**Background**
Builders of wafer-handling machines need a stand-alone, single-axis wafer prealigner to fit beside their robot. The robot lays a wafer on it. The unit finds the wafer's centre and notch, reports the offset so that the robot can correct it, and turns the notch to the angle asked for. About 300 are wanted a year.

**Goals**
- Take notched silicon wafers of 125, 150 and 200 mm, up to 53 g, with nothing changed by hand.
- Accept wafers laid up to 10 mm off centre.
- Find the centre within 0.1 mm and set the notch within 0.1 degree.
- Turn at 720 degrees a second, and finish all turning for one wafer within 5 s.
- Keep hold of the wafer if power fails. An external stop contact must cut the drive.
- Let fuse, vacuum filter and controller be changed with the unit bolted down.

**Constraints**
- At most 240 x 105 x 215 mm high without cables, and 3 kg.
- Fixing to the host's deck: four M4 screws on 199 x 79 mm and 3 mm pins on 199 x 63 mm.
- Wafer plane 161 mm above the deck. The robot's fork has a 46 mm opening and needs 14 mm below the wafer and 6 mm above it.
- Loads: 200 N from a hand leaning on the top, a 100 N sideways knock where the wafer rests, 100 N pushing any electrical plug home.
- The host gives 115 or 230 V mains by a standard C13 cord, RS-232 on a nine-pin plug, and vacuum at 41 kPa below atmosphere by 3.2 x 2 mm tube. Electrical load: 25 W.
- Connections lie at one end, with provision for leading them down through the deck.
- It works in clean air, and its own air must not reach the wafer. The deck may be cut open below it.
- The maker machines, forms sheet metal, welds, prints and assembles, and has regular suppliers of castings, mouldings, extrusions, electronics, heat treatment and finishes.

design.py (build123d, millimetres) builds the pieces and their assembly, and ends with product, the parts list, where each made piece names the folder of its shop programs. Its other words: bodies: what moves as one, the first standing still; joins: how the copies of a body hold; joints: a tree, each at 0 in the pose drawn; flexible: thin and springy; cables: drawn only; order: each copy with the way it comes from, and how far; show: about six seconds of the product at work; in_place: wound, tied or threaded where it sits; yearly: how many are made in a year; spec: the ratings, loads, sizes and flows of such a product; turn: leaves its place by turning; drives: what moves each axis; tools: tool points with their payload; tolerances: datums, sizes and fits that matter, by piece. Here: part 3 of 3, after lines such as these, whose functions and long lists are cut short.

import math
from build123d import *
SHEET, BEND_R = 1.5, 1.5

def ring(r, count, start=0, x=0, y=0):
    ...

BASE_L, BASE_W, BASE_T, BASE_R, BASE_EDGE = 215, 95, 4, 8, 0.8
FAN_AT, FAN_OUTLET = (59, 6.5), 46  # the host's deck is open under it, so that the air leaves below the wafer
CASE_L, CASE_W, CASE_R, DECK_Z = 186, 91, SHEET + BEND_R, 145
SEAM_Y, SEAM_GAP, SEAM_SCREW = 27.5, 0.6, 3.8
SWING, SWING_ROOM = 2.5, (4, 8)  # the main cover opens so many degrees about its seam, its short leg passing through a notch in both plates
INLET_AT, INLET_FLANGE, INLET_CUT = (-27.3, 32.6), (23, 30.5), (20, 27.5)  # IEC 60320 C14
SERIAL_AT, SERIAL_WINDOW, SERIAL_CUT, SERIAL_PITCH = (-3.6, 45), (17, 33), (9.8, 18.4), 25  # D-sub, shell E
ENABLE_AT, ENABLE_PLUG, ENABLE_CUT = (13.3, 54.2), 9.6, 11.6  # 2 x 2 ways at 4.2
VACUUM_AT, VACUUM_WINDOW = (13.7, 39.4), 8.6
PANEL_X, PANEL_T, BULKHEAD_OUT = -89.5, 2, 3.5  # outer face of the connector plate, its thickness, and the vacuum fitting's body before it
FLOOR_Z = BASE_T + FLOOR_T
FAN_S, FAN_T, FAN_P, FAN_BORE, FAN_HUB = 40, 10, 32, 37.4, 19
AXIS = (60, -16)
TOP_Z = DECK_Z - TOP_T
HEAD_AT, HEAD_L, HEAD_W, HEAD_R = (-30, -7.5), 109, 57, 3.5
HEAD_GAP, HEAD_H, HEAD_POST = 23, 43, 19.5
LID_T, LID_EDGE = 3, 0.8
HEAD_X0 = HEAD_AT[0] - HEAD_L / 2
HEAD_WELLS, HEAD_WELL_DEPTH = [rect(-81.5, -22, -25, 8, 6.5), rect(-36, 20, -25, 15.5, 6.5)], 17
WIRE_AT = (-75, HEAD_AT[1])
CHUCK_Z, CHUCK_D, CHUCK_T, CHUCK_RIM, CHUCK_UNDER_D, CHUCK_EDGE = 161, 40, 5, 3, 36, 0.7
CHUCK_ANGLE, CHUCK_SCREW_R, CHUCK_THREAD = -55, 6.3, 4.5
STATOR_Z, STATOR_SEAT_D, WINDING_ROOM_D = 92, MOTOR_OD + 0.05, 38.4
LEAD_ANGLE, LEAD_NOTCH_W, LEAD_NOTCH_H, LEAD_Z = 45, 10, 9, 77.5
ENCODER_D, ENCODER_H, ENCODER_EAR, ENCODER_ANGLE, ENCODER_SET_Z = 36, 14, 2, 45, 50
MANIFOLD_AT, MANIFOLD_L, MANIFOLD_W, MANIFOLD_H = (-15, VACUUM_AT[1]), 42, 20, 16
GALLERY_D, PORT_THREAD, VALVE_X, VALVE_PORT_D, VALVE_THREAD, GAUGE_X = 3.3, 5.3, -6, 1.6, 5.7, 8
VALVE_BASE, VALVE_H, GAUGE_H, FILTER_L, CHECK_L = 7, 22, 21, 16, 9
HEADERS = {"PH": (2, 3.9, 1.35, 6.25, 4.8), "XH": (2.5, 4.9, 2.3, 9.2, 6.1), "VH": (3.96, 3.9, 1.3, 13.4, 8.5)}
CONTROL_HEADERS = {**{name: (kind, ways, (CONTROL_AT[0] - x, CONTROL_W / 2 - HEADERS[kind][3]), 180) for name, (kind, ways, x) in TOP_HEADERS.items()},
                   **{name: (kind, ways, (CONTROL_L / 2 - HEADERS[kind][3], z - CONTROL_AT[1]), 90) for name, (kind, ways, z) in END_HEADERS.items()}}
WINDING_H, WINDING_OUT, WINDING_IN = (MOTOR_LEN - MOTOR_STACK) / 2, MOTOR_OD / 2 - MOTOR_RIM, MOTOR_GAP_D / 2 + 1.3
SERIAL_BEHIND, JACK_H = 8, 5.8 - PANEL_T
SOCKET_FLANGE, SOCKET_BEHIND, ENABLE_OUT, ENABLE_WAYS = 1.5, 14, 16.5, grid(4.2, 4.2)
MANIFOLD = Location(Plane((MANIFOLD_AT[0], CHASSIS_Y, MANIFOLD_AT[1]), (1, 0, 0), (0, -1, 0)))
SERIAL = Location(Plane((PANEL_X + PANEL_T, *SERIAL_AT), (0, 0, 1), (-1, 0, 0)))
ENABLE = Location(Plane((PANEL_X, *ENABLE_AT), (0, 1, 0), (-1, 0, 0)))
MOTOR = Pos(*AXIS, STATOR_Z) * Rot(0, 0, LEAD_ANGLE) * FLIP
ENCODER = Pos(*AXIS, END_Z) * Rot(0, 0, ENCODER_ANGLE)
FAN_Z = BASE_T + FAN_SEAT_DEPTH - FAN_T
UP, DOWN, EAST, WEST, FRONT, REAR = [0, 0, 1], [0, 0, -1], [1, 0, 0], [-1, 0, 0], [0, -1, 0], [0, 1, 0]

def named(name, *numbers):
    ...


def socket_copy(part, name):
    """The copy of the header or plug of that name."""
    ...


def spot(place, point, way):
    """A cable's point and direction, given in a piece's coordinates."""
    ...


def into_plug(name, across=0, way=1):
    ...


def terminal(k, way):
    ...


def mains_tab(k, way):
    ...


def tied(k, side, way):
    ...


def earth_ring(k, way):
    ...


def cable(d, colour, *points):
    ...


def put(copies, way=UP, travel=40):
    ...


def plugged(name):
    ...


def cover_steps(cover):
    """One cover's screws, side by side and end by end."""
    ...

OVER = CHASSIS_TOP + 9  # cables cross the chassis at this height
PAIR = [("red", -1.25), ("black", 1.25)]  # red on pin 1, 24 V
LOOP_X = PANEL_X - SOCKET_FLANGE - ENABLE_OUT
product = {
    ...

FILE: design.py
    # Direct drive: 0.037 N m an ampere, and the controller gives 1.35 A for long and 4 A at most. It brings a 200 mm wafer to 120 rpm in 0.15 s with 0.023 N m,
    # and 0.01 more for the union and the bearings. At 41 kPa the grooves alone pull with 24 N, the whole face with 39, and the chuck grips with 0.09 N m or more,
    # so while the vacuum sensor reports a wafer the current is limited to 1.1 A, 0.04 N m, in a stop too. Without power the axis coasts, with the wafer held.
    # A sensor's line is read in 0.55 ms: every 0.2 degrees in a scan at 360 a second, 8 times across a notch, and every 0.03 as the notch passes again at 55.
    "drives": [{"joint": "theta", "by": ["Motor stator-1", "Motor rotor-1"], "rated": 0.05, "peak": 0.15, "speed": 720, "brake": False}],
    "tools": [{"on": "Chuck-1", "at": [*AXIS, CHUCK_Z], "payload_kg": 0.053}],  # a 200 mm silicon wafer
    # Rails
    #   mains 115 or 230 V, 40 VA: inlet, fuse T 1 A in the live core, power supply; earth to its own screw in the floor plate, and from a second one to the supply and the main cover
    #   24 V, 1.1 A from the power supply, by the power plug: half bridges, valve, vacuum sensor, fan, 5 V converter, 12 V regulator
    #   12 V, 0.1 A from its regulator: gate drivers
    #   5 V, 0.5 A from the converter on the controller: encoder, Hall sensors, sensor board, light board, gate buffer, enable loop, 3.3 V regulator
    #   3.3 V, 0.1 A from the regulator: microcontroller, current amplifiers, RS-232 driver
    # Loads and inputs, all on the controller board
    #   motor: three MOSFET half bridges, each with a gate driver and a 20 milliohm shunt, 4 A peak, by the motor plug (10 A) and 3 x 0.5 mm2; no brake
    #   Hall sensors and encoder: timer inputs, by the hall and encoder plugs
    #   line sensors: shared clock and start, and three analogue inputs, by the sensor plug; LEDs: three outputs, by the light plug, which passes through the post
    #   valve: low-side switch with a diode, on only to let the wafer go, by the valve plug; vacuum sensor: analogue input, by the gauge plug; fan: always on, by the fan plug
    #   host: RS-232 by the serial plug; stop: the loop in the enable plug holds the gate buffer on, so opening it cuts the drive while vacuum and logic stay on
    "cables": [
        cable(2, "brown", mains_tab(0, 1), tied(0, -1, UP), ((-52, -34, 78), (0, -0.3, 1)), mains_tab(4, -1)),
        cable(2, "brown", mains_tab(3, 1), tied(1, -1, DOWN), terminal(4, -1)),
        cable(2, "blue", mains_tab(1, 1), ((-47, -21.5, 36), UP), tied(0, 1, UP), ((-53, -15.5, 71), (0, 0.6, 0.8)), terminal(3, -1)),
        cable(2, "#9ac21e", mains_tab(2, 1), ((-49, -29, 26), (0.5, 0.2, -0.8)), earth_ring(0, 1)),
        cable(2, "#9ac21e", earth_ring(1, -1), ((-54, -10, 33), UP), tied(1, 1, UP), terminal(2, -1)),
        cable(2, "#9ac21e", earth_ring(1, -1), ((-47, -14.5, 25), (0, -0.4, 0.9)), ((-41, -25, 44), UP), ((-40, -26, 108), UP), ((-40, -33.5, 116), FRONT), ((-40, -41, 108), DOWN),
              earth_ring(2, 1)),  # 150 long: the cover is set down beside the unit with its lead on
        cable(1.6, "red", terminal(0, 1), ((-57, 10, 93), (0, 0.9, -0.4)), into_plug("power", -3.75)),
        cable(1.6, "black", terminal(1, 1), ((-55, 10, 87), (0, 0.9, -0.4)), into_plug("power", 3.75)),
        cable(3, "black", spot(MOTOR, (WINDING_OUT - 0.5, 2, STATOR_Z - LEAD_Z), EAST), ((87, 7, 90), UP), ((86, 5, 107), UP), ((82, 15.5, OVER + 2), (-0.4, 0.9, 0)), into_plug("motor")),
        cable(2.4, "grey", spot(MOTOR, (WINDING_OUT - 0.5, -2, STATOR_Z - LEAD_Z), EAST), ((82.5, 9, 90), UP), ((77, 6, 107), (-0.3, 0, 1)), ((68, 15, OVER), (-0.6, 0.8, 0)), into_plug("hall")),
        cable(3, "grey", spot(ENCODER, (0, ENCODER_D / 2 + 2, -ENCODER_H / 2), REAR), ((37, 7, 73), UP), ((37, 6, 107), UP), ((36.5, 15.5, OVER), REAR), into_plug("encoder")),
        cable(4, "grey", into_plug("sensor", way=-1), ((-12, 30, 125), (-1, 0.15, 0.2)), ((-29, 31.5, 127.5), WEST), into_plug("sensor board")),
        *[cable(1.2, colour, into_plug("light board", 2.5 * k, -1), *[((WIRE_AT[0], WIRE_AT[1] + 1.3 * k, z), DOWN) for z in (DECK_Z + HEAD_H - HEAD_WELL_DEPTH, TOP_Z - 7)],
                ((1.3 * k - 68, 15 + 0.9 * k, 88 + 0.9 * k), (0.3, 0.5, -0.8)), into_plug("light", 2.5 * k)) for k, colour in enumerate(("red", "white", "grey", "orange", "black"), -2)],
        *[cable(1.2, colour, spot(MANIFOLD, (VALVE_X + s, 3.8, MANIFOLD_H + VALVE_H - 4), REAR), ((s - 23, -22, 104), UP), ((s - 24, -8, OVER), REAR), ((s - 25, 15, OVER), REAR), into_plug("valve", s))
          for colour, s in PAIR],
        cable(3, "black", spot(MANIFOLD, (GAUGE_X, 4.5, MANIFOLD_H + GAUGE_H - 3), REAR), ((-12, -22, 104), UP), ((-13, -8, OVER), REAR), ((-14, 15, OVER), REAR), into_plug("gauge")),
        cable(3, "grey", spot(SERIAL, (0, 0, -SERIAL_BEHIND), DOWN), ((-58, 10, 46), (0.7, 0.7, 0)), into_plug("serial")),
        *[cable(1.4, "grey", spot(ENABLE, (*way, -SOCKET_BEHIND), DOWN), into_plug("enable", k * HEADERS["PH"][0] / 2)) for way, k in zip(ENABLE_WAYS, (-1, 1))],  # the upper two ways, which the loop bridges
        *[cable(1.2, colour, ((FAN_AT[0] - FAN_S / 2, 18 + s / 2, FAN_Z + 5), WEST), ((33.5, 18 + s / 2, FLOOR_Z - 2), UP), ((27, 18 + s / 2, FLOOR_Z + 3.5), WEST), ((-35, 19 + s / 2, FLOOR_Z + 2.5), WEST),
                ((s - 45, 22, 27), UP), into_plug("fan", s)) for colour, s in PAIR],
        cable(1.8, "#5e5a4c", spot(ENABLE, (-2.1, -2.1, SOCKET_FLANGE + ENABLE_OUT - 5), UP), ((LOOP_X - 1, 11.2, 56.5), (-1, 0, 0.1)), ((-120, 10, 65), (-0.65, -0.1, 0.75)), ((-131, 7, 88), (-0.25, -0.1, 1)),
              ((-134, 7.5, 103), (0, 0.1, 1)), ((-131, 12.5, 107), (0.5, 0.8, -0.2)), ((-127.5, 17, 98), (0.1, 0, -1)), ((-126, 16, 80), (0.15, 0, -1)), ((-118.5, 15.4, 62), (0.7, 0, -0.7)),
              ((LOOP_X - 1, 15.4, 56.5), (1, 0, -0.1)), spot(ENABLE, (2.1, -2.1, SOCKET_FLANGE + ENABLE_OUT - 5), DOWN)),
    ],
    "order": [
        put("Floor plate-1"), put(named("Dowel", 7, 8), DOWN),
        put("Union stay-1"), put(named("Stay screw", 1, 2)),
        put(named("Earth ring terminal", 1, 2)), put(named("Earth lock washer", 1, 2)), put(named("Earth screw", 1, 2)),
        {"group": "chassis", "steps": [put("Chassis-1"), put(named("Clinch nut", 1, 2), REAR), put(named("Standoff", 1, 2, 3, 4, 5), FRONT)]},
        put("@chassis", UP, 70), put(named("Chassis screw", 1, 2, 3), UP, 100),
        {"group": "manifold", "steps": [
            put("Manifold-1"), put("Barb fitting-1", WEST), put("Vacuum filter-1", EAST), put("Vacuum sensor-1", FRONT),
            put(named("Valve O-ring", 1, 2), FRONT), put("Vacuum valve-1", FRONT), put(named("Valve screw", 1, 2), FRONT)]},
        put("@manifold", FRONT, 70), put(named("Manifold screw", 1, 2), FRONT, 70),
        put(["Power supply-1", "Terminal cover-1"], FRONT, 70), put(named("Supply screw", 1, 2), REAR),

        {"group": "top", "steps": [
            put("Top plate-1"), put(named("Sensor window", 1, 2, 3), DOWN), put(named("Dowel", 5, 6), DOWN),
            {"group": "light house", "steps": [
                put("Light house-1"), put(named("Dowel", 1, 2), DOWN), put(named("Dowel", 3, 4)), put(named("Collimator lens", 1, 2, 3), DOWN),
                {"group": "light board", "steps": [put("Light board-1"), put(socket_copy("Header", "light board"), DOWN), plugged("light board")]},
                put("@light board"), put(named("Light board screw", 1, 2, 3)), put("Lid-1"), put(named("Lid screw", 1, 2, 3, 4))]},
            put("@light house"), put(named("Light house screw", 1, 2), DOWN),
            {"group": "sensor", "steps": [put("Sensor board-1"), put(named("Line sensor", 1, 2, 3)), put(socket_copy("Header", "sensor board"), DOWN), plugged("sensor board")]},
            put("@sensor", DOWN), put(named("Sensor board screw", 1, 2, 3), DOWN),
            {"group": "spindle unit", "steps": [
                put("Spindle housing-1"), put("Wave washer-1", UP, 60),
                # The stem is pressed on the bare spindle, which stands on its collar; the cap is threaded on from the tail, ahead of the bearings.
                {"group": "spindle", "steps": [
                    put("Spindle-1"), put("Chuck stem-1"), put("Bearing cap-1", DOWN, 110), put(["Bearing inner ring-1", "Bearing outer ring-1"], DOWN, 100),
                    put("Bearing spacer-1", DOWN, 100), put(["Lower bearing inner ring-1", "Lower bearing outer ring-1"], DOWN, 100)]},
                put("@spindle", UP, 100), put(named("Bearing cap screw", 1, 2, 3)),
                {"put": ["Key-1"], "path": [[*ring(3, 1, CHUCK_ANGLE)[0], 0], [0, 0, -60]]},
                {"group": "rotor", "steps": [put("Rotor hub-1"), put("Motor rotor-1", DOWN)]},
                put("@rotor", DOWN, 60), put("Spindle nut-1", DOWN),
                put(["Motor stator-1", "Motor windings-1", "Motor Hall board-1"], DOWN, 60), put("End cap-1", DOWN), put(named("End cap screw", 1, 2, 3, 4), DOWN),
                put(["Encoder case-1", "Encoder disc-1"], DOWN), put(named("Encoder screw", 1, 2), DOWN), put("Encoder set screw-1", [*ring(1, 1, CHUCK_ANGLE)[0], 0]),
                put(["Rotary union stem-1", "Rotary union body-1"], DOWN)]},
            put("@spindle unit", DOWN), put(named("Flange screw", 1, 2, 3, 4), DOWN, 110), put(named("Post", 1, 2, 3, 4), DOWN)]},
        put("@top", UP, 110), put(named("Post screw", 1, 2, 3, 4), DOWN),
        # The connector plate is fitted out and wired on the bench; its leads go on to the supply from the open front.
        {"group": "connector plate", "steps": [
            put("Connector plate-1"), put("Fuse holder-1", EAST), put(named("Fuse holder screw", 1, 2), WEST), put("Fuse-1", EAST), put("Fuse cover-1", EAST), put("Enable socket-1", WEST),
            put("Bulkhead fitting-1", WEST), put("Bulkhead nut-1", EAST), put("Serial connector-1", EAST), put(named("Jack screw", 1, 2), WEST),
            put(["Mains inlet-1", *named("Mains inlet pin", 1, 2, 3)], WEST), put(named("Insulated receptacle", 1, 2, 3, 4, 5), EAST)]},
        put("@connector plate", WEST, 50), put(named("Connector plate screw", 1, 2, 3, 4), WEST), {"put": named("Cable tie", 1, 2), "in_place": "tied"},
        put(["Fan frame-1", "Fan rotor-1"], DOWN), put(named("Fan screw", 1, 2, 3, 4), DOWN),
        put("Blanking panel-1", DOWN), put(named("Panel screw", 1, 2, 3, 4), DOWN), put("Base plate-1", DOWN), put(named("Base screw", 1, 2, 3, 4), DOWN),
        # The controller slides in and out behind the post, so it is changed with only the rear cover off.
        {"group": "controller", "steps": [put("Controller board-1"), put([socket_copy("Header", name) for name in CONTROL_HEADERS] + ["Reset button-1"], REAR)]},
        {"put": ["@controller"], "path": [[0, 1.5, 0], [130, 0, 0]]}, put(named("Controller screw", 1, 2, 3, 4, 5), REAR),
        {"put": ["Chuck tube-1", "Supply tube-1"], "in_place": "threaded"},  # both are bent and pushed on their barbs
        *[plugged(name) for name in CONTROL_HEADERS],
        # The main cover slides over the connectors slightly ajar and swings shut. It comes off the same way, unbent, for the fuse, the filter and the valve.
        {"group": "main cover", "steps": [put("Main cover-1"), put("Earth stud-1", REAR), put("Earth ring terminal-3", REAR), put("Earth lock washer-3", REAR), put("Earth nut-1", REAR)]},
        {"put": ["@main cover"], "turn": {"at": [SHEET - CASE_L / 2, SEAM_Y - SEAM_GAP / 2, 0], "axis": DOWN, "angle": SWING}, "path": [[-8, 0, 0], [0, -80, 0]]}, *cover_steps("main"),
        put("Rear cover-1", REAR, 90), *cover_steps("rear"), put(named("Light pipe", 1, 2), REAR),
        put("Chuck O-ring-1"), put("Chuck-1"), put(named("Chuck screw", 1, 2, 3)),
        put("Enable plug-1", WEST), put("Host tube-1", WEST),
    ],
    "show": [{"light": True, "seconds": 0.3}, {"move": {"theta": 400, "fan": 1800}, "seconds": 2.2}, {"move": {"fan": 2400}, "seconds": 0.7, "steady": True},
             {"move": {"theta": 40, "fan": 3900}, "seconds": 1.8}, {"move": {"theta": 145, "fan": 4800}, "seconds": 1}],
    "spec": {
        "size": [None, BASE_W, DECK_Z + HEAD_H + LID_T], "grams": 2450, "volts": 230, "watts": 25,
        "loads": [{"on": "Light house-1", "newtons": 200, "way": DOWN, "at": [HEAD_X0 + HEAD_L - 5, HEAD_AT[1], DECK_Z + HEAD_H]},  # a hand leans on its tip
                  {"on": "Chuck-1", "newtons": 100, "way": EAST},  # a knock
                  *[{"on": "Connector plate-1", "newtons": 100, "way": EAST, "at": [PANEL_X, *at]} for at in (ENABLE_AT, SERIAL_AT, INLET_AT)]],  # a plug pushed home
        "flows": [{"of": "air", "bar": -0.41, "in": [*AXIS, CHUCK_Z - 1.5], "out": [PANEL_X - 6, *VACUUM_AT], "bore": 1.2}],
    },
}
